Subject: Small flux valve for our stringer line

We build and service stringers, the machines that solder ribbon to solar cells. Each has a row of small in-line solenoid valves that jet drops of flux onto the pads. We want our own valve, for new machines and as a spare, about 3,000 a year.

The row has 6.2 mm clamp bores at 6.35 mm pitch, each needing at least 20 mm of plain round body. Keep the valve under 65 mm long with its nozzle, and under 6 g. The last 8 mm of the nozzle must be no wider than 1.5 mm, to reach between the ribbon holders. Driver leads are soldered on; they have 11 mm from the valve's axis behind the row, and no room between valves.

The supply is a 1.6 mm tube with a 0.138-40 UNF nut and a ferrule for a 60° cone. The liquid is isopropanol with weak organic acids, filtered to 40 µm, at 1 to 5 bar and 8 bar at most. The machine is indoors, at 10 to 60 °C.

A 1 ms pulse at 1 bar should give 0.1 to 0.3 µl, up to 20 times a second. Our driver gives at most 1 A for 0.4 ms, then 0.2 A, and suits coils of 5.5 to 6.5 Ω at 20 °C. The valve must open at 8 bar and shut if power fails. Operators rinse it with isopropanol each shift, and must be able to change a clogged nozzle with their fingers while the valve stays clamped.

We have CNC lathes, mills, grinding, presses, laser welding, coil winding and a clean assembly room. Our regular suppliers cast, forge, mould, stamp, print, plate, cut sheet and make springs, rubber and ceramic parts.

The designer's answer:

## What a 6.35 mm pitch leaves

The body is 6.2 mm across, so neighbours stand 0.15 mm apart. Liquid, coil and magnetic return path share that circle. Three demands size the valve:

- **Closing force at 8 bar:** spring plus pressure on the seat, which the coil must overcome.
- **Drop size:** 0.1 to 0.3 µl in 1 ms at 1 bar.
- **Hand tightening:** about 60 N along a No. 6 thread, or 0.2 × 60 × 3.5 = 42 N mm of torque.

The valve is drawn nozzle up, with heights from the inlet face.

## One axis for liquid and magnet

| Choice | Taken | Alternative | Why it loses |
|---|---|---|---|
| Flow path | Through core and armature | 1.6 mm tube beside the coil | Leaves a 4.6 mm solenoid, 4.0 inside equal walls; over the 3.7 barrel that is one layer, 75 turns instead of 300 |
| Stroke setting | Slide the core, then weld | Threaded core | At 0.25 mm pitch, ±0.005 mm means ±7° and a lock that holds it |
| Seal | 0.25 mm rubber disc | 1 mm rubber plug | Heat and swelling take about 0.02 mm of lift with the disc, four times that with the plug: more than the 0.06 mm there is |
| Drop metering | Thin jewel at the tip | 0.15 mm bore through a 20 mm nozzle | Friction alone takes about 3 bar at the same water flow; we have 1 |

## Closing with 0.52 N, opening with 240 ampere-turns

The seat's land is 0.7 mm outside. At 8 bar the liquid presses with 0.8 × 0.385 = 0.31 N. The spring has 0.1 mm wire, a 0.6 mm mean diameter and 16 coils, about 0.25 N/mm. Compressed from 3.8 to 2.97 mm it adds 0.21 N. Without power the spring returns the seal to the seat, and pressure then holds it there.

The coil has four layers of 75 turns. At 0.15 mm pitch a layer takes 11.25 of the bobbin's 11.3 mm. The wire is 4.05 m long and 0.12 mm thick: 6.2 Ω. At 0.8 A it gives 240 ampere-turns. The shut gap at the outer pole face is 0.12 mm and takes about 130 of them at 1.35 T; the rest serves the gap round the armature and the iron. On the armature's 1.93 mm² flat end, 1.35 T pulls with 1.4 N. This is an estimate still to be tested.

The armature travels 0.07 mm. It stops on a land 0.05 mm above the core's outer face, so residual magnetism has a gap to cross. The seat's land sinks 0.01 mm into the rubber, leaving 0.06 mm of clear lift. Round the 0.5 mm seat bore that is 0.094 mm² of opening, five times the jewel's 0.018 mm².

## A dry coil behind 0.15 mm of steel

A 316L guide tube separates liquid from coil. Being non-magnetic, it does not bypass the working gap. At 8 bar its hoop stress is 0.8 × 1.0 / 0.15 = 5.3 MPa. Core, armature, bush, washer and shell are 430, which carries flux and tolerates the liquid. The washer is open over 120°, so it slides past the terminals of a finished coil.

## Drops, and a nozzle changed by hand

At 1 bar water leaves at 14.1 m/s. Through the 0.15 mm jewel, with an assumed discharge coefficient of 0.75, that is 0.19 µl per millisecond. The jewel sits in a 1.27 mm capillary, gripped by a ferrule and a knurled nut. The outlet port repeats the supply's thread and cone, so both couplings share one port design.

## Couplings that take torque

Each coupling seals on a 1.42 mm steel nose pressed into a 1.4 mm bore, with epoxy behind. At the inlet, 42 N mm puts about 4 MPa on a smooth bond, so knurl, flutes and grooves key the epoxy. At the outlet the steel stub offers only about 0.9 mm of bond. The coupling's neck is therefore bonded 2.15 mm deep in the bush, where the same torque gives about 1.3 MPa. Flats let a 4.5 mm spanner hold either coupling.

PEEK resists the liquid. In steel the two couplings, about 150 mm³ together, would add 1 g.

One terminal bends out behind the row, 9.4 mm from the axis. The other stays straight and ends 0.9 mm short of the inlet coupling.

## Pieces at 3,000 a year

| Piece | Material | Process and what it asks |
|---|---|---|
| Shell | 430 | Turned from tube, honed; one plain bore |
| Flux bush | 430 | Turned; relief for the cartridge seam |
| Flux washer | 430 | Laser cut; one open contour |
| Core | 430 | Turned, drilled from both ends |
| Armature | 430 | Turned, milled, ground, coated; lip swaged over the seal |
| Guide tube | 316L | Reamed thick, ground thin |
| Seat holder | 316L | Turned |
| Inlet tube | 316L | Drawn tube, turned nose, knurled |
| Nozzle tube | 316L | Drawn capillary, counterbored; lip swaged over the jewel |
| Seat, ferrule | PEEK | Turned in one chucking |
| Couplings | PEEK | Moulded with draft, then tapped and drilled |
| Bobbin | PEEK | Moulded; bore drafted from its middle |
| Seal | EPDM | Punched from flat cured sheet |
| Spring | 304 | Coiled, stress relieved |
| Terminals | Brass C260 | Wire cut, pointed, one bent; tinned |
| Winding | Copper | Wound on the bobbin |
| Potting | Epoxy | Injected under vacuum |
| Nozzle nut | 303 | Turned, knurled, threaded in one chucking |

Bought in: the sapphire jewel and two polyimide sleeves that insulate the terminals from the washer.

## Stroke first, coil later

1. Press the seat into its holder, inspect the land, and weld the holder to the guide tube.
2. Weld the inlet tube into the core.
3. Bond the seal into the armature and swage the lip. Drop in armature and spring.
4. Slide the core up to the armature, draw it back 0.07 ± 0.005 mm, check flow with a test coil, weld and leak test.
5. Weld the bush to the shell and bond the cartridge into it.
6. Fit terminals and sleeves to the bobbin, wind and solder. Slide in coil and washer, then pot.
7. Press and bond the couplings. Swage the jewel into the nozzle tube, push on the ferrule, fit them in the port and screw in the nut.

## Check against the brief

| Target | Verdict |
|---|---|
| 6.2 mm clamp, 6.35 mm pitch | Met: 6.2 mm across the row |
| 20 mm plain body | Met: 22.6 mm |
| Under 65 mm | Met: 58.5 mm |
| Under 6 g | Met: 5 g |
| Last 8 mm of nozzle within 1.5 mm | Met: 9.4 mm at 1.27 mm |
| Leads within 11 mm | To be tested with the leads soldered on; the terminal itself reaches 9.4 mm |
| Supply fitting | Met: thread and 60° cone |
| 0.1 to 0.3 µl | To be tested; 0.19 µl estimated |
| 20 pulses a second | To be tested; mean heat only about 0.05 W |
| 5.5 to 6.5 Ω | To be tested on each coil; 6.2 Ω at nominal wire size, and wire tolerance can use up the 0.3 Ω left |
| Opens at 8 bar on 1 A for 0.4 ms, holds on 0.2 A | To be tested; about 1.3 N estimated at 0.8 A, as 8 bar sinks the seat deeper and lengthens the gap, against 0.52 N |
| Shuts without power | Missed on the 40 µm supply when hot: the spring closes it and pressure holds it shut, but a particle can lodge at the seat |
| Liquid, 10 to 60 °C, rinsed each shift | Materials chosen for it; seal swelling to be tested, and the epoxy bonds after repeated rinsing |
| Nozzle changed by fingers | To be tested: grip on nuts 2.75 mm apart, and torque on the bonds |

Weak spots that remain:

- **Inlet bond.** If the epoxy held only 0.4 MPa, with no help from keys or press fit, it would carry about 5.5 N against 1.3 N from 8 bar. First articles need a pull test.
- **Lift when hot.** With the seal hot and swollen, clear lift falls to about 0.04 mm, the filter's own rating. A particle could lodge at the seat and let flux drip near the soldering heat. Before release the supply needs a finer filter, and a hot, swollen seal must be shown to shut tight behind it. The filter's rating, area and place in the machine have still to be worked out: a screen across the valve's own 0.8 mm inlet passage would have only 0.5 mm², where nobody can clean it. The model does not yet include that finer filter.
- **Bent terminal.** A push of 1 N at its tip gives about 230 MPa, so the fitting instructions, still to be written, must have the leads tied to the machine before they are soldered on, with slack between tie and terminal.
- **Repair.** The welded cartridge cannot be opened; only the nozzle and its ferrule are replaced.

design.py (build123d, millimetres) builds the pieces and their assembly, and ends with product, the parts list, where each made piece names the folder of its shop programs. Its other words: bodies: what moves as one, the first standing still; joins: how the copies of a body hold; joints: a tree, each at 0 in the pose drawn; stops: copies that meet at the end of a range; springs: their two ends; order: each copy with the way it comes from, and how far; show: about six seconds of the product at work; stands: false if it is held, hung or bolted down; mounted: what a wall, door or bench holds; set: formed after fitting; part_of: the larger machine; in_place: wound, tied or threaded where it sits; yearly: how many are made in a year; spec: the ratings, loads, sizes and flows of such a product; tolerances: datums, sizes and fits that matter, by piece.

FILE: design.py
"""Miniature in-line solenoid valve that jets flux on a solar cell stringer; normally closed, nozzle up."""
from math import asin, degrees, radians, tan

from build123d import *


# Shell and magnetic return path
SHELL_D, SHELL_L, SHELL_Z, SHELL_EDGE = 6.2, 22.7, 14.7, 0.1
CAP_T, CAP_SLOPE_W, CAP_SLOPE_H = 0.5, 0.9, 0.3  # the bush's head is the sloping shoulder of the body
SHELL_BORE, YOKE_D = 5.6, 5.57  # the bush slips in: a press fit would yield the thin wall
LEAD_IN, BUSH_LEAD_IN = 0.1, 0.3
BUSH_L, RECESS_D, RECESS_DEPTH = 7.2, 3.35, 2.9
YOKE_BORE, WELD_ROOM = 2.45, 0.25  # the core's seam passes the bore, the holder's lies in a relief
WASHER_D, WASHER_BORE, WASHER_T, WASHER_OPEN = 5.5, 2.4, 1.2, 120
POTTING_DEPTH = 0.4
TUBE_FILLET_D, TUBE_FILLET_H, PIN_FILLET_D, PIN_FILLET_H = 3.2, 0.7, 1.5, 1  # epoxy round tube and pins

# Couplings; both ports are 0.138-40 UNF (No. 6-40) with a ferrule cone
HEAD_D, HEAD_L, HEAD_EDGE, NECK_D, TUBE_D = 4.9, 4.8, 0.2, 3.2, 1.6
FLATS_AF, FLATS_L = 4.45, 3.2  # for a 4.5 spanner
INLET_L, INLET_TAPER, INLET_TURN = 10.5, 30, 35
OUTLET_TOP, OUTLET_TAPER, OUTLET_TURN = 44.4, 45, 10
THREAD_D, THREAD_PITCH = 3.505, 0.635
THREAD_DEPTH, PORT_D, PORT_DEPTH = 3.8, 2.85, 4.8
CONE_D, CONE_ANGLE, PASSAGE_D = 2.5, 30, 0.8
SOCKET_D, SOCKET_FLOOR, NECK_GAP = 1.7, 6.6, 0.15
GRIP_D, GRIP_L = 1.4, 1  # the drilled end of the socket
NOSE_D, NOSE_L = 1.42, 1.2  # a tube's plain nose seals in it, straining the PEEK 1.4%
FLUTES, FLUTE_D, KEY_GROOVE_D = 8, 0.4, 2.1  # key the epoxy in the socket against turning and pulling
TUBE_KNURL_L, TUBE_TEETH, TUBE_GROOVE_AT, TUBE_GROOVE_D = 2.6, 16, 1.5, 1.35  # likewise on the inlet tube
EPOXY_FROM = SOCKET_FLOOR + GRIP_L + (SOCKET_D - GRIP_D) / 2
DRAFT = 0.5  # on the couplings' ports and necks, and in the bobbin's bore

# Nozzle
NUT_D, NUT_L, KNURL_L = 3.6, 7.5, 2.8
NUT_TEETH, KNURL_DEPTH, KNURL_ROWS, RING_W, RING_DEPTH = 22, 0.1, 3, 0.4, 0.15
KNURL_RINGS = [NUT_L - row * KNURL_L / KNURL_ROWS for row in range(1, KNURL_ROWS)]
RELIEF_D, RELIEF_L = 2.7, 0.5  # the last turn of the thread is a relief groove
NUT_BORE, NUT_ENGAGED = 1.35, 2.8
NOZZLE_D, NOZZLE_L = 1.27, 20
NOZZLE_BORE = 0.5
FERRULE_D, FERRULE_BORE, FERRULE_TIP_D = 2.75, 1.25, 1.65
FERRULE_ANGLE = 27  # slimmer than the port's cone, so that its tip closes on the tube
JEWEL_D, JEWEL_T, ORIFICE_D = 0.8, 0.3, 0.15
LIP_T, JEWEL_LIP_D, JEWEL_MOUTH = 0.1, 1, 0.6  # thin lips are swaged over jewel and seal
JEWEL_DEPTH = LIP_T + JEWEL_T

# Welded cartridge
GUIDE_D, GUIDE_BORE, GUIDE_L, GUIDE_EDGE = 2.3, 2, 11.4, 0.05
SPIGOT_D = 1.99  # core and holder slide into the guide tube without stretching it
CORE_L, CORE_BORE, CORE_SOCKET, CORE_PASSAGE_L, CORE_SPIGOT_L = 11, 0.5, 1.2, 7.5, 2.5
STOP_D, STOP_H = 1.5, 0.05  # a raised land and the armature's coat keep it from sticking
FLANGE_D, FLANGE_T, HOLDER_SPIGOT_L = 3.3, 0.6, 2  # the spigot keeps the seat away from the seam
SEAT_POCKET, SEAT_SUNK, SEAT_PRESS = 1.35, 0.9, 0.015  # 1% tight
SEAT_BORE, LAND_D, SEAT_CONE_D, SEAT_PROUD = 0.5, 0.7, 1, 0.25
SEAT_D = SEAT_POCKET + SEAT_PRESS
STROKE, SEAL_SET = 0.07, 0.01  # the spring sinks the land so far into the rubber, and 8 bar twice as far
ARMATURE_D, ARMATURE_L, ARMATURE_AF = 1.96, 7, 1.7
POCKET_D, POCKET_DEPTH, FEED_DEPTH = 0.8, 2.9, 4.3  # a slim pocket leaves the iron for the pull
FLOW_FLATS_FROM, CROSS_D, FLOW_HOLE_AT = 3.2, 0.4, 3.8
SEAL_D, SEAL_T = 1.4, 0.25  # so thin that 80 C and 3% of swell take only 0.02 of the lift
SEAL_LIP_D, SEAL_MOUTH = 1.6, 1.2
SEAL_DEPTH = LIP_T + SEAL_T
SPRING_D, SPRING_WIRE, SPRING_COILS, SPRING_FREE = 0.7, 0.1, 16, 3.8  # 0.21 N as fitted
SPRING_L = POCKET_DEPTH + STROKE

# Coil: 6 ohms, 1 A to pull in, 0.2 A to hold
BOBBIN_BORE, BOBBIN_D = 2.45, 5.5
BARREL_D, CHEEK_T = 3.7, 0.6  # walls thick enough to mould
FOOT_H, BASE_T, PIN_HOLE, PIN_SUNK, SLOT_W = 0.8, 1.7, 0.8, 1.1, 1
GATE_FLAT_AT, GATE_FLAT_H = 2.2, 1.1  # keeps the gate's vestige off the shell
WIRE_D, WIRE_PITCH, WRAP_H = 0.12, 0.15, 0.5  # the wire is 0.14 over its enamel
LAYERS, LAYER_TURNS = 4, 75  # an even count brings both leads back to the slot
WINDING_D, TURNS = BARREL_D + 2 * LAYERS * WIRE_PITCH, LAYERS * LAYER_TURNS
PIN_D, PIN_PITCH, PIN_CIRCLE_R, PINS_TURN = 0.7, 2.54, 2, -70
PIN_DROP, PIN_REACH, PIN_BEND_R, STRAIGHT_PIN_DROP = 2.3, 7.7, 1.2, 3.3
PIN_POINT = 0.2
SLEEVE_D, SLEEVE_WALL, SLEEVE_L = 0.88, 0.075, 1.7  # AWG 21 sleeving
PIN_ANGLE = degrees(asin(PIN_PITCH / 2 / PIN_CIRCLE_R))
PIN_PLACES = [Vector(PIN_CIRCLE_R, 0).rotate(Axis.Z, side * PIN_ANGLE) for side in (1, -1)]

# Heights in the product, and the lengths that follow from them
BUSH_TOP = SHELL_Z + SHELL_L + CAP_T
BUSH_Z = BUSH_TOP - BUSH_L
WASHER_Z = SHELL_Z + POTTING_DEPTH
BOBBIN_Z = WASHER_Z + WASHER_T
BOBBIN_L = BUSH_Z - BOBBIN_Z
WINDING_FROM = FOOT_H + BASE_T
WINDING_L = BOBBIN_L - CHEEK_T - WINDING_FROM
PIN_TOP = BOBBIN_Z + FOOT_H + PIN_SUNK
SLEEVE_Z = BOBBIN_Z + FOOT_H - WRAP_H - SLEEVE_L
PIN_LEG = PIN_TOP - SHELL_Z + PIN_DROP
STRAIGHT_PIN_L = PIN_TOP - SHELL_Z + STRAIGHT_PIN_DROP
FLANGE_Z = BUSH_TOP - RECESS_DEPTH
HOLDER_Z = FLANGE_Z - HOLDER_SPIGOT_L
HOLDER_L = OUTLET_TOP - SOCKET_FLOOR - HOLDER_Z
OUTLET_L = OUTLET_TOP - FLANGE_Z - FLANGE_T - NECK_GAP
LAND_Z = HOLDER_Z - SEAT_PROUD
SEAL_Z = LAND_Z + SEAL_SET - SEAL_T
ARMATURE_Z = SEAL_Z + SEAL_DEPTH - ARMATURE_L
POLE_Z = ARMATURE_Z - STROKE
CORE_Z = POLE_Z - CORE_L
TUBE_L = CORE_Z + CORE_SOCKET - SOCKET_FLOOR
NUT_Z = OUTLET_TOP - NUT_ENGAGED
UP = (Align.CENTER, Align.CENTER, Align.MIN)


def cone_depth(d):
    """How far under a port's mouth its cone is d across."""
    return PORT_DEPTH + (CONE_D - d) / 2 / tan(radians(CONE_ANGLE))


FERRULE_Z = OUTLET_TOP - cone_depth(FERRULE_TIP_D)
FERRULE_L = NUT_Z - FERRULE_Z
FERRULE_NOSE = (FERRULE_D - FERRULE_TIP_D) / 2 / tan(radians(FERRULE_ANGLE))
NOZZLE_Z = OUTLET_TOP - cone_depth(NOZZLE_D)


def rims(part, d, *heights):
    """The round edges of diameter d at these heights."""
    return [edge for edge in part.edges().filter_by(GeomType.CIRCLE)
            if abs(edge.radius - d / 2) < 1e-4 and any(abs(edge.arc_center.Z - z) < 1e-4 for z in heights)]


def knurl(d, teeth, z, length):
    """The grooves of a straight knurl on diameter d, from z upward."""
    with BuildPart() as grooves:
        with BuildSketch(Plane.XY.offset(z)):
            with PolarLocations(d / 2, teeth):
                RegularPolygon(KNURL_DEPTH, 4)
        extrude(amount=length)
    return grooves.part


def lip(z, d, pocket, mouth, swaged):
    """The rim round a pocket, from z upward: swaged in to its mouth, or upright as turned."""
    height = LIP_T if swaged else LIP_T * (d ** 2 - mouth ** 2) / (d ** 2 - pocket ** 2)
    with BuildPart() as rim:
        with BuildSketch(Plane.XY.offset(z)):
            Circle(d / 2)
            Circle((mouth if swaged else pocket) / 2, mode=Mode.SUBTRACT)
        extrude(amount=height)
    return rim.part


def make_shell():
    """The mouth at z = 0 leads the coil in; the top is square for its seam."""
    with BuildPart() as shell:
        Cylinder(SHELL_D / 2, SHELL_L, align=UP)
        Hole(SHELL_BORE / 2)
        chamfer(rims(shell, SHELL_D, 0) + rims(shell, SHELL_BORE, 0), SHELL_EDGE)
    return shell.part


def make_flux_bush():
    """Caps the shell and leads the flux to the armature; its recess centres the cartridge and the outlet coupling."""
    with BuildPart() as bush:
        Cylinder(YOKE_D / 2, BUSH_L - CAP_T, align=UP)
        chamfer(rims(bush, YOKE_D, 0), BUSH_LEAD_IN)
        with Locations((0, 0, BUSH_L - CAP_T)):
            Cylinder(SHELL_D / 2, CAP_T - CAP_SLOPE_H, align=UP)
        with Locations((0, 0, BUSH_L - CAP_SLOPE_H)):
            Cone(SHELL_D / 2, SHELL_D / 2 - CAP_SLOPE_W, CAP_SLOPE_H, align=UP)
        with Locations((0, 0, BUSH_L)):
            CounterBoreHole(YOKE_BORE / 2, RECESS_D / 2, RECESS_DEPTH)
            Hole(YOKE_BORE / 2 + WELD_ROOM, RECESS_DEPTH + WELD_ROOM)
    return bush.part


def make_flux_washer():
    """Leads the flux from core to shell; it is open toward +x, so that it passes the pins of the finished coil."""
    with BuildPart() as washer:
        with BuildSketch(Plane.XZ.rotated((0, 0, WASHER_OPEN / 2))), Locations((WASHER_BORE / 2, 0)):
            Rectangle((WASHER_D - WASHER_BORE) / 2, WASHER_T, align=Align.MIN)
        revolve(revolution_arc=360 - WASHER_OPEN)
    return washer.part


def make_bobbin():
    with BuildPart() as bobbin:
        # the half-round foot keeps the solder joints off the flux washer
        Cylinder(BARREL_D / 2, FOOT_H, align=UP)
        split(bisect_by=Plane.YZ, keep=Keep.BOTTOM)
        with BuildSketch(Plane.XY.offset(FOOT_H)):
            Circle(BOBBIN_D / 2)
            with Locations((BARREL_D / 2, 0)):  # slot for the two leads
                Rectangle(BOBBIN_D, SLOT_W, align=(Align.MIN, Align.CENTER), mode=Mode.SUBTRACT)
        extrude(amount=BASE_T)
        with Locations((0, GATE_FLAT_AT, FOOT_H)):
            Box(BOBBIN_D, BOBBIN_D, GATE_FLAT_H, align=(Align.CENTER, Align.MIN, Align.MIN), mode=Mode.SUBTRACT)
        with Locations((0, 0, WINDING_FROM)):
            Cylinder(BARREL_D / 2, WINDING_L, align=UP)
        with Locations((0, 0, BOBBIN_L - CHEEK_T)):
            Cylinder(BOBBIN_D / 2, CHEEK_T, align=UP)
        with BuildSketch(Plane.XY.offset(BOBBIN_L / 2)):
            Circle(BOBBIN_BORE / 2)
        extrude(amount=BOBBIN_L / 2, both=True, taper=-DRAFT, mode=Mode.SUBTRACT)
        with Locations((0, 0, FOOT_H)), Locations(*PIN_PLACES):
            Cylinder(PIN_HOLE / 2, PIN_SUNK, align=UP, mode=Mode.SUBTRACT)
    return bobbin.part


def make_winding():
    """The coil, about the bobbin's origin; each lead runs down the slot and is wrapped round its pin."""
    lead = Vector(PIN_CIRCLE_R, SLOT_W / 2 - WIRE_D)
    with BuildPart() as winding:
        with BuildSketch(Plane.XY.offset(FOOT_H)):
            with Locations(PIN_PLACES[0]):
                Circle(PIN_D / 2 + WIRE_D)
        extrude(amount=-WRAP_H)
        with BuildSketch(Plane.XY.offset(FOOT_H)):
            SlotArc(Edge.make_line(lead, PIN_PLACES[0]), 1.5 * WIRE_D)
        extrude(amount=-WIRE_D)
        with Locations(lead + (0, 0, FOOT_H)):
            Cylinder(WIRE_D / 2, BASE_T, align=UP)
        with Locations(PIN_PLACES[0]):
            Hole(PIN_D / 2)
        mirror(about=Plane.XZ)
        with BuildSketch(Plane.XY.offset(WINDING_FROM)):
            Circle(WINDING_D / 2)
            Circle(BARREL_D / 2, mode=Mode.SUBTRACT)
        extrude(amount=WINDING_L)
    return winding.part


def make_bent_pin():
    with BuildPart() as pin:
        with BuildLine(Plane.XZ):
            FilletPolyline((0, 0), (0, -PIN_LEG), (PIN_REACH, -PIN_LEG), radius=PIN_BEND_R)
        with BuildSketch():
            Circle(PIN_D / 2)
        sweep()
        chamfer(pin.faces().sort_by(Axis.X)[-1].edges(), PIN_POINT)
    return pin.part


def make_straight_pin():
    with BuildPart() as pin:
        with BuildSketch():
            Circle(PIN_D / 2)
        extrude(amount=-STRAIGHT_PIN_L)
        chamfer(rims(pin, PIN_D, -STRAIGHT_PIN_L), PIN_POINT)
    return pin.part


def make_pin_sleeve():
    """Insulates a pin where it passes the flux washer."""
    with BuildPart() as sleeve:
        Cylinder(SLEEVE_D / 2, SLEEVE_L, align=UP)
        Hole(SLEEVE_D / 2 - SLEEVE_WALL)
    return sleeve.part


def make_potting():
    """Fills the shell's mouth and the bay of the solder joints, and runs up the slot to jacket the winding."""
    bay = POTTING_DEPTH + WASHER_T
    with BuildPart() as potting:
        Cylinder(SHELL_BORE / 2, bay + FOOT_H, align=UP)
        with BuildSketch(Plane.XY.offset(bay + FOOT_H)):
            Circle(SHELL_BORE / 2)
            with Locations((BARREL_D / 2, 0)):
                Rectangle(BOBBIN_D, SLOT_W, align=(Align.MIN, Align.CENTER), mode=Mode.INTERSECT)
        extrude(amount=BASE_T)
        with BuildSketch(Plane.XY.offset(bay + WINDING_FROM)):
            Circle(SHELL_BORE / 2)
            Circle(WINDING_D / 2, mode=Mode.SUBTRACT)
        extrude(amount=WINDING_L)
        with Locations((0, 0, -TUBE_FILLET_H)):
            Cone(TUBE_D / 2, TUBE_FILLET_D / 2, TUBE_FILLET_H, align=UP)
        with Locations((0, 0, -PIN_FILLET_H)), Locations(*PIN_PLACES):
            Cone(PIN_D / 2, PIN_FILLET_D / 2, PIN_FILLET_H, align=UP)
        add(Pos(0, 0, POTTING_DEPTH) * make_flux_washer(), mode=Mode.SUBTRACT)
        add(Pos(0, 0, bay) * make_winding(), mode=Mode.SUBTRACT)
        with BuildSketch(Plane.XY.offset(bay)):
            Circle(BARREL_D / 2)
            split(bisect_by=Plane.YZ, keep=Keep.BOTTOM)
        extrude(amount=FOOT_H, mode=Mode.SUBTRACT)
        with Locations((0, 0, CORE_Z - SHELL_Z)):
            Cylinder(WASHER_BORE / 2, CORE_L, align=UP, mode=Mode.SUBTRACT)
        Hole(TUBE_D / 2)
        with Locations(*PIN_PLACES):
            Hole(PIN_D / 2)
        with Locations((0, 0, SLEEVE_Z - SHELL_Z)), Locations(*PIN_PLACES):
            Cylinder(SLEEVE_D / 2, SLEEVE_L, align=UP, mode=Mode.SUBTRACT)
    return potting.part


def make_guide_tube():
    """The non-magnetic pressure wall."""
    with BuildPart() as tube:
        Cylinder(GUIDE_D / 2, GUIDE_L, align=UP)
        Hole(GUIDE_BORE / 2)
        chamfer(rims(tube, GUIDE_BORE, 0, GUIDE_L), GUIDE_EDGE)
    return tube.part


def make_core():
    """The fixed pole; its shoulder stays 0.3 clear of the guide tube: room to set the stroke, and for the bead."""
    with BuildPart() as core:
        Cylinder(GUIDE_D / 2, CORE_L - CORE_SPIGOT_L, align=UP)
        Cylinder(SPIGOT_D / 2, CORE_L - STOP_H, align=UP)
        Cylinder(STOP_D / 2, CORE_L, align=UP)
        chamfer(rims(core, GUIDE_D, 0) + rims(core, SPIGOT_D, CORE_L - STOP_H), LEAD_IN)
        Cylinder(TUBE_D / 2, CORE_SOCKET, align=UP, mode=Mode.SUBTRACT)
        Cylinder(PASSAGE_D / 2, CORE_PASSAGE_L, align=UP, mode=Mode.SUBTRACT)
        Hole(CORE_BORE / 2)
    return core.part


def make_inlet_tube():
    with BuildPart() as tube:
        Cylinder(NOSE_D / 2, NOSE_L, align=UP)
        chamfer(rims(tube, NOSE_D, 0), LEAD_IN)
        with Locations((0, 0, NOSE_L)):
            Cylinder(TUBE_D / 2, TUBE_L - NOSE_L, align=UP)
        add(knurl(TUBE_D, TUBE_TEETH, NOSE_L, TUBE_KNURL_L), mode=Mode.SUBTRACT)
        with BuildSketch(Plane.XY.offset(TUBE_GROOVE_AT)):
            Circle(TUBE_D)
            Circle(TUBE_GROOVE_D / 2, mode=Mode.SUBTRACT)
        extrude(amount=RING_W, mode=Mode.SUBTRACT)
        Hole(PASSAGE_D / 2)
    return tube.part


def make_seat_holder():
    with BuildPart() as holder:
        Cylinder(SPIGOT_D / 2, HOLDER_SPIGOT_L, align=UP)
        with Locations((0, 0, HOLDER_SPIGOT_L)):
            Cylinder(FLANGE_D / 2, FLANGE_T, align=UP)
        Cylinder(TUBE_D / 2, HOLDER_L - NOSE_L, align=UP)
        Cylinder(NOSE_D / 2, HOLDER_L, align=UP)
        Cylinder(SEAT_POCKET / 2, SEAT_SUNK, align=UP, mode=Mode.SUBTRACT)
        chamfer(rims(holder, SPIGOT_D, 0) + rims(holder, SEAT_POCKET, 0) + rims(holder, NOSE_D, HOLDER_L), LEAD_IN)
        Hole(SEAT_BORE / 2)
    return holder.part


def make_seat():
    """The narrow land at z = 0 faces the seal; a hollow punch presses on the flat shoulder round its cone."""
    with BuildPart() as seat:
        Cone(LAND_D / 2, SEAT_CONE_D / 2, SEAT_PROUD, align=UP)
        with Locations((0, 0, SEAT_PROUD)):
            Cylinder(SEAT_D / 2, SEAT_SUNK, align=UP)
        chamfer(rims(seat, SEAT_D, SEAT_PROUD + SEAT_SUNK), LEAD_IN)
        Hole(SEAT_BORE / 2)
    return seat.part


def make_armature(swaged=True):
    """Liquid passes through the spring pocket, out of the cross hole and along the two flats."""
    lip_from = ARMATURE_L - LIP_T
    with BuildPart() as armature:
        Cylinder(ARMATURE_D / 2, lip_from, align=UP)
        chamfer(rims(armature, ARMATURE_D, 0), LEAD_IN)
        chamfer(rims(armature, ARMATURE_D, lip_from), (ARMATURE_D - SEAL_LIP_D) / 2)
        with BuildSketch(Plane.XY.offset(FLOW_FLATS_FROM)):
            Circle(ARMATURE_D)
            Rectangle(ARMATURE_AF, GUIDE_D, mode=Mode.SUBTRACT)
        extrude(amount=ARMATURE_L, mode=Mode.SUBTRACT)
        Cylinder(POCKET_D / 2, POCKET_DEPTH, align=UP, mode=Mode.SUBTRACT)
        Cylinder(CORE_BORE / 2, FEED_DEPTH, align=UP, mode=Mode.SUBTRACT)
        with Locations(Plane.YZ), Locations((0, FLOW_HOLE_AT)):
            Hole(CROSS_D / 2)
        with Locations((0, 0, lip_from)):
            Hole(SEAL_D / 2, SEAL_T)
        add(lip(lip_from, SEAL_LIP_D, SEAL_D, SEAL_MOUTH, swaged))
    return armature.part


def make_seal():
    """A flat disc of cured sheet, 80 Shore A."""
    with BuildPart() as seal:
        Cylinder(SEAL_D / 2, SEAL_T, align=UP)
    return seal.part


def make_spring():
    with BuildPart() as spring:
        Cylinder(SPRING_D / 2, SPRING_L, align=UP)
        Hole(SPRING_D / 2 - SPRING_WIRE)
    return spring.part


def coupling(length, taper, machined):
    """The 0.138-40 UNF port opens at z = 0, the tube socket at the far end."""
    neck_from = HEAD_L + (HEAD_D - NECK_D) / 2 / tan(radians(taper))
    tip_d = NECK_D - 2 * (length - neck_from) * tan(radians(DRAFT))
    with BuildPart() as body:
        with BuildSketch(Plane.XZ):
            Polygon((0, 0), (HEAD_D / 2, 0), (HEAD_D / 2, HEAD_L), (NECK_D / 2, neck_from), (tip_d / 2, length),
                    (0, length), align=None)
        revolve()
        chamfer(rims(body, HEAD_D, 0) + rims(body, tip_d, length), HEAD_EDGE)
        with BuildSketch():
            Circle(HEAD_D)
            RegularPolygon(FLATS_AF / 2, 6, major_radius=False, mode=Mode.SUBTRACT)
        extrude(amount=FLATS_L, mode=Mode.SUBTRACT)
        with BuildSketch(Plane.XY.offset(PORT_DEPTH)):
            Circle(PORT_D / 2)
        extrude(amount=-PORT_DEPTH, taper=-DRAFT, mode=Mode.SUBTRACT)
        with Locations((0, 0, PORT_DEPTH)):
            Cone(CONE_D / 2, 0, cone_depth(0) - PORT_DEPTH, align=UP, mode=Mode.SUBTRACT)
        with BuildSketch(Plane.XZ), Locations((0, EPOXY_FROM)):
            Polygon((0, -SOCKET_D / 2), (SOCKET_D / 2, 0), (SOCKET_D / 2, length), (0, length), align=None)
        revolve(mode=Mode.SUBTRACT)
        with BuildSketch(Plane.XY.offset(EPOXY_FROM)):
            with PolarLocations(TUBE_D / 2, FLUTES):
                Circle(FLUTE_D / 2)
        extrude(amount=length, mode=Mode.SUBTRACT)
        Hole(PASSAGE_D / 2)
        if machined:
            Cylinder(THREAD_D / 2, THREAD_DEPTH, align=UP, mode=Mode.SUBTRACT)
            with Locations((0, 0, SOCKET_FLOOR)):
                Cylinder(GRIP_D / 2, length, align=UP, mode=Mode.SUBTRACT)
            with Locations((0, 0, EPOXY_FROM)):
                Cylinder(KEY_GROOVE_D / 2, RING_W, align=UP, mode=Mode.SUBTRACT)
    return body.part


def make_inlet_coupling(machined=True):
    return coupling(INLET_L, INLET_TAPER, machined)


def make_outlet_coupling(machined=True):
    return coupling(OUTLET_L, OUTLET_TAPER, machined)


def make_nozzle_nut():
    """A hollow 0.138-40 UNF screw; two rings part its knurl into rows of teeth."""
    knurl_from = NUT_L - KNURL_L
    with BuildPart() as nut:
        Cylinder(THREAD_D / 2, knurl_from - RELIEF_L, align=UP)
        chamfer(rims(nut, THREAD_D, 0), (THREAD_D - RELIEF_D) / 2)
        Cylinder(RELIEF_D / 2, knurl_from, align=UP)
        with Locations((0, 0, knurl_from)):
            Cylinder(NUT_D / 2, KNURL_L, align=UP)
        chamfer(rims(nut, NUT_D, NUT_L), HEAD_EDGE)
        with BuildSketch(Plane.XZ):
            with Locations(*[(NUT_D / 2, z) for z in KNURL_RINGS]):
                Rectangle(2 * RING_DEPTH, RING_W)
        revolve(mode=Mode.SUBTRACT)
        add(knurl(NUT_D, NUT_TEETH, knurl_from, KNURL_L), mode=Mode.SUBTRACT)
        Hole(NUT_BORE / 2)
    return nut.part


def make_ferrule():
    with BuildPart() as ferrule:
        Cone(FERRULE_TIP_D / 2, FERRULE_D / 2, FERRULE_NOSE, align=UP)
        with Locations((0, 0, FERRULE_NOSE)):
            Cylinder(FERRULE_D / 2, FERRULE_L - FERRULE_NOSE, align=UP)
        Hole(FERRULE_BORE / 2)
    return ferrule.part


def make_nozzle_tube(swaged=True):
    lip_from = NOZZLE_L - LIP_T
    with BuildPart() as tube:
        Cylinder(NOZZLE_D / 2, lip_from, align=UP)
        chamfer(rims(tube, NOZZLE_D, lip_from), (NOZZLE_D - JEWEL_LIP_D) / 2)
        with Locations((0, 0, lip_from)):
            CounterBoreHole(NOZZLE_BORE / 2, JEWEL_D / 2, JEWEL_T)
        add(lip(lip_from, JEWEL_LIP_D, JEWEL_D, JEWEL_MOUTH, swaged))
    return tube.part


def make_orifice_jewel():
    with BuildPart() as jewel:
        Cylinder(JEWEL_D / 2, JEWEL_T, align=UP)
        Hole(ORIFICE_D / 2)
    return jewel.part


if __name__ == "__main__":
    coil_turn = (0, 0, PINS_TURN)
    pins_at = [place.rotate(Axis.Z, PINS_TURN) for place in PIN_PLACES]
    assembly = Compound(children=[
        Location((0, 0, SHELL_Z)) * make_shell(),  # Shell-1
        Location((0, 0, BUSH_Z)) * make_flux_bush(),  # Flux bush-1
        Location((0, 0, WASHER_Z), coil_turn) * make_flux_washer(),  # Flux washer-1
        Location((0, 0, BOBBIN_Z), coil_turn) * make_bobbin(),  # Bobbin-1
        Location((0, 0, BOBBIN_Z), coil_turn) * make_winding(),  # Winding-1
        Location(pins_at[0] + (0, 0, PIN_TOP)) * make_bent_pin(),  # Bent pin-1
        Location(pins_at[1] + (0, 0, PIN_TOP)) * make_straight_pin(),  # Straight pin-1
        *[Location(at + (0, 0, SLEEVE_Z)) * make_pin_sleeve() for at in pins_at],  # Pin sleeve
        Location((0, 0, SHELL_Z), coil_turn) * make_potting(),  # Potting-1
        Location((0, 0, FLANGE_Z - GUIDE_L)) * make_guide_tube(),  # Guide tube-1
        Location((0, 0, CORE_Z)) * make_core(),  # Core-1
        Location((0, 0, SOCKET_FLOOR)) * make_inlet_tube(),  # Inlet tube-1
        Location((0, 0, HOLDER_Z)) * make_seat_holder(),  # Seat holder-1
        Location((0, 0, LAND_Z)) * make_seat(),  # Seat-1
        Location((0, 0, ARMATURE_Z)) * make_armature(),  # Armature-1
        Location((0, 0, SEAL_Z)) * make_seal(),  # Seal-1
        Location((0, 0, POLE_Z)) * make_spring(),  # Spring-1
        Location((0, 0, 0), (0, 0, INLET_TURN)) * make_inlet_coupling(),  # Inlet coupling-1
        Location((0, 0, OUTLET_TOP), (180, 0, -OUTLET_TURN)) * make_outlet_coupling(),  # Outlet coupling-1
        Location((0, 0, NUT_Z)) * make_nozzle_nut(),  # Nozzle nut-1
        Location((0, 0, FERRULE_Z)) * make_ferrule(),  # Ferrule-1
        Location((0, 0, NOZZLE_Z)) * make_nozzle_tube(),  # Nozzle tube-1
        Location((0, 0, NOZZLE_Z + NOZZLE_L - JEWEL_DEPTH)) * make_orifice_jewel(),  # Orifice jewel-1
    ])

MAGNETIC = "stainless steel 430"  # 1.4016, low in sulphur so that it welds; bought magnetically annealed
WETTED = "stainless steel 316L"
STEEL, BEIGE = "stainless steel", "#968c66 plastic"
PORT_THREAD = {"male": False, "d": THREAD_D, "pitch": THREAD_PITCH, "from": [0, 0, 0], "to": [0, 0, THREAD_DEPTH]}
NUT_THREAD = {**PORT_THREAD, "male": True, "to": [0, 0, NUT_L - KNURL_L - RELIEF_L]}
PINS, SLEEVES = ["Bent pin-1", "Straight pin-1"], ["Pin sleeve-1", "Pin sleeve-2"]
ABOVE, BELOW = {"from": [0, 0, 1], "travel": 35}, {"from": [0, 0, -1], "travel": 35}

product = {
    "name": "Flux dispensing solenoid valve",
    "yearly": 3000,
    "part_of": "solar cell stringer",
    "stands": False,
    "mounted": ["Shell-1"],
    "pieces": {
        "Shell": {"folder": "shell", "material": MAGNETIC, "finish": STEEL},
        "Flux bush": {"folder": "flux_bush", "material": MAGNETIC, "finish": STEEL},
        "Flux washer": {"folder": "flux_washer", "material": MAGNETIC, "finish": STEEL},
        "Bobbin": {"folder": "bobbin", "material": "PEEK", "finish": BEIGE},
        "Winding": {"folder": "winding", "material": "copper winding", "finish": "copper"},
        "Bent pin": {"folder": "bent_pin", "material": "brass C260", "finish": "tin"},
        "Straight pin": {"folder": "straight_pin", "material": "brass C260", "finish": "tin"},
        "Pin sleeve": {"bought": "polyimide sleeving AWG 21, pre-cut to 1.7", "material": "polyimide",
                       "finish": "#b8741a plastic", "grams": 0.0005},
        "Potting": {"folder": "potting", "material": "cast epoxy", "finish": "black plastic"},
        "Guide tube": {"folder": "guide_tube", "material": WETTED, "finish": STEEL},
        "Core": {"folder": "core", "material": MAGNETIC, "finish": STEEL},
        "Inlet tube": {"folder": "inlet_tube", "material": WETTED, "finish": STEEL},
        "Seat holder": {"folder": "seat_holder", "material": WETTED, "finish": STEEL},
        "Seat": {"folder": "seat", "material": "PEEK", "finish": BEIGE},
        "Armature": {"folder": "armature", "material": MAGNETIC, "finish": STEEL, "set": True},
        "Seal": {"folder": "seal", "material": "rubber EPDM", "finish": "black rubber"},
        "Spring": {"folder": "spring", "material": "stainless steel 304", "finish": STEEL},
        "Inlet coupling": {"folder": "inlet_coupling", "material": "PEEK", "finish": BEIGE, "threads": [PORT_THREAD]},
        "Outlet coupling": {"folder": "outlet_coupling", "material": "PEEK", "finish": BEIGE, "threads": [PORT_THREAD]},
        "Nozzle nut": {"folder": "nozzle_nut", "material": "stainless steel 303", "finish": STEEL, "threads": [NUT_THREAD]},
        "Ferrule": {"folder": "ferrule", "material": "PEEK", "finish": BEIGE},
        "Nozzle tube": {"folder": "nozzle_tube", "material": WETTED, "finish": STEEL, "set": True},
        "Orifice jewel": {"bought": "sapphire orifice jewel 0.8 x 0.3, bore 0.15", "material": "crystal sapphire",
                          "finish": "clear", "grams": 0.001},
    },
    "bodies": {"frame": ["Shell-1"], "armature": ["Armature-1", "Seal-1"]},
    "joins": [
        # pulsed laser seams, all round and under argon: three close the cartridge, one the top of the coil space
        ["Seat holder-1", "Guide tube-1", "weld"],
        ["Core-1", "Guide tube-1", "weld"],
        ["Inlet tube-1", "Core-1", "weld"],
        ["Flux bush-1", "Shell-1", "weld"],
        ["Seat-1", "Seat holder-1", "press"],
        ["Seal-1", "Armature-1", "glue"],  # hot-bonded to the primed floor of its pocket
        ["Armature-1", "Seal-1", "crimp"],
        ["Guide tube-1", "Flux bush-1", "glue"],
        ["Winding-1", "Bobbin-1", "glue"],  # wound on and varnished
        *[[pin, "Bobbin-1", "glue"] for pin in PINS],
        *[[sleeve, pin, "glue"] for sleeve, pin in zip(SLEEVES, PINS)],
        *[["Winding-1", pin, "solder"] for pin in PINS],
        *[["Potting-1", copy, "glue"]
          for copy in ("Shell-1", "Flux washer-1", "Bobbin-1", "Winding-1", "Inlet tube-1", *PINS)],
        # each coupling seals on a pressed nose; behind it, epoxy in the plasma-etched socket holds it
        ["Inlet coupling-1", "Inlet tube-1", "press"],
        ["Outlet coupling-1", "Seat holder-1", "press"],
        ["Inlet coupling-1", "Inlet tube-1", "glue"],  # sets as a key between knurl, flutes and grooves
        ["Outlet coupling-1", "Seat holder-1", "glue"],
        ["Outlet coupling-1", "Flux bush-1", "glue"],  # the neck takes the nut's torque, and seals the recess
        ["Ferrule-1", "Nozzle tube-1", "press"],  # pushed on; its working grip comes from nut and cone
        ["Nozzle tube-1", "Orifice jewel-1", "crimp"],  # the lip closes on the jewel's rim and face, and seals it
    ],
    "joints": [{"name": "lift", "type": "slide", "on": "frame", "moves": "armature",
                "at": [0, 0, ARMATURE_Z], "axis": [0, 0, -1], "range": [0, STROKE]}],
    "stops": [{"joint": "lift", "at": 0, "between": ["Seal-1", "Seat-1"]},
              {"joint": "lift", "at": STROKE, "between": ["Armature-1", "Core-1"]}],
    "springs": [{"copy": "Spring-1", "from": ["frame", [0, 0, POLE_Z]], "to": ["armature", [0, 0, POLE_Z + SPRING_L]]}],
    "order": [
        {"put": ["Shell-1"]},
        {"put": ["Flux bush-1"], **ABOVE},
        {"group": "cartridge", "steps": [
            {"put": ["Seat holder-1"]},
            {"put": ["Seat-1"], **BELOW},  # pressed flush in the open, where its land can be inspected
            {"put": ["Guide tube-1"], **BELOW},
            {"group": "plunger", "steps": [{"put": ["Seal-1"]}, {"put": ["Armature-1"], **BELOW}]},
            {"put": ["@plunger"], **BELOW},
            {"put": ["Spring-1"], **BELOW},
            {"group": "pole", "steps": [{"put": ["Core-1"]}, {"put": ["Inlet tube-1"], **BELOW}]},
            # a micrometer stage slides the core up to the seated armature, draws it back by STROKE +-0.005 and
            # holds it; a test coil proves the flow before the seam is made, and a helium leak test follows
            {"put": ["@pole"], **BELOW}]},
        {"put": ["@cartridge"], **ABOVE},
        {"group": "coil", "steps": [
            {"put": ["Bobbin-1"]},
            *[{"group": f"terminal {n}", "steps": [{"put": [pin]}, {"put": [sleeve], **ABOVE}]}
              for n, (pin, sleeve) in enumerate(zip(PINS, SLEEVES), 1)],
            {"put": ["@terminal 1"], **BELOW},
            {"put": ["@terminal 2"], **BELOW},
            {"put": ["Winding-1"], "in_place": "wound"}]},  # its leads are wrapped and soldered on the open pins
        {"put": ["@coil"], **BELOW},
        {"put": ["Flux washer-1"], **BELOW},
        {"put": ["Potting-1"], "in_place": "poured"},
        {"put": ["Inlet coupling-1"], **BELOW},
        {"put": ["Outlet coupling-1"], **ABOVE},
        {"group": "nozzle", "steps": [
            {"put": ["Orifice jewel-1"]},
            {"put": ["Nozzle tube-1"], **BELOW},
            {"put": ["Ferrule-1"], **BELOW}]},
        {"put": ["@nozzle"], **ABOVE},
        {"put": ["Nozzle nut-1"], **ABOVE},  # screwed in finger tight
    ],
    "show": [{"move": {"lift": lift}, "seconds": 0.75} for lift in (STROKE, 0) * 4],
    "tolerances": {
        "Guide tube": {"features": [{"at": [GUIDE_BORE / 2, 0, GUIDE_L / 2], "size": "H7", "ra": 0.4}]},
        "Core": {"features": [{"at": [SPIGOT_D / 2, 0, CORE_L - CORE_SPIGOT_L / 2], "size": [0, 0.008]}]},
        "Seat holder": {"features": [{"at": [SPIGOT_D / 2, 0, HOLDER_SPIGOT_L / 2], "size": [0, 0.008]},
                                     {"at": [SEAT_POCKET / 2, 0, SEAT_SUNK / 2], "size": "H6"},
                                     {"at": [NOSE_D / 2, 0, HOLDER_L - NOSE_L / 2], "size": "js7"}]},
        "Seat": {"features": [{"at": [SEAT_D / 2, 0, SEAT_PROUD + SEAT_SUNK / 2], "size": "js6"}]},
        "Inlet tube": {"features": [{"at": [NOSE_D / 2, 0, NOSE_L / 2], "size": "js7"}]},
        **{name: {"features": [{"at": [GRIP_D / 2, 0, SOCKET_FLOOR + GRIP_L / 2], "size": "JS9"}]}
           for name in ("Inlet coupling", "Outlet coupling")},
        "Ferrule": {"features": [{"at": [FERRULE_BORE / 2, 0, FERRULE_L / 2], "size": "JS9"}]},
        "Nozzle tube": {"features": [{"at": [JEWEL_D / 2, 0, NOZZLE_L - JEWEL_DEPTH + JEWEL_T / 2], "size": "H9"}]},
        "Armature": {"features": [{"at": [ARMATURE_D / 2, 0, POCKET_DEPTH / 2], "size": "js6", "ra": 0.4}]},
    },
    "spec": {
        "size": [None, SHELL_D, 58.5], "grams": 5,
        "mates": [["Inlet coupling-1", "#6-40 UNF", [0, 0, 0], [0, 0, -1]], ["Shell-1", "clamp bore 6.2"]],
        "wetted": ["Inlet coupling-1", "Inlet tube-1", "Core-1", "Spring-1", "Armature-1", "Seal-1", "Guide tube-1",
                   "Seat-1", "Seat holder-1", "Outlet coupling-1", "Ferrule-1", "Nozzle tube-1", "Orifice jewel-1"],
        "meets": ["isopropanol", "no-clean solder flux"],
        "use": "indoor machine", "bar": 8, "range_c": [10, 60],
        "volts": 1.2, "watts": 0.24,  # holding; the stringer's driver pulls in with a spike of 1 A for 0.4 ms
        "flows": [{"of": "isopropanol flux", "bar": 8, "in": [0, 0, 1], "out": [0, 0, NOZZLE_Z + NOZZLE_L - 1],
                   "open": {"lift": STROKE}, "shut": {"lift": 0}, "bore": ORIFICE_D}],
        "work": [{"drive": "lift", "by": "motor", "out": "lift", "travel": STROKE, "newtons": 0.52, "rated": 1.4}],
        "loads": [{"in": "Guide tube-1", "bar": 8}],
    },
}
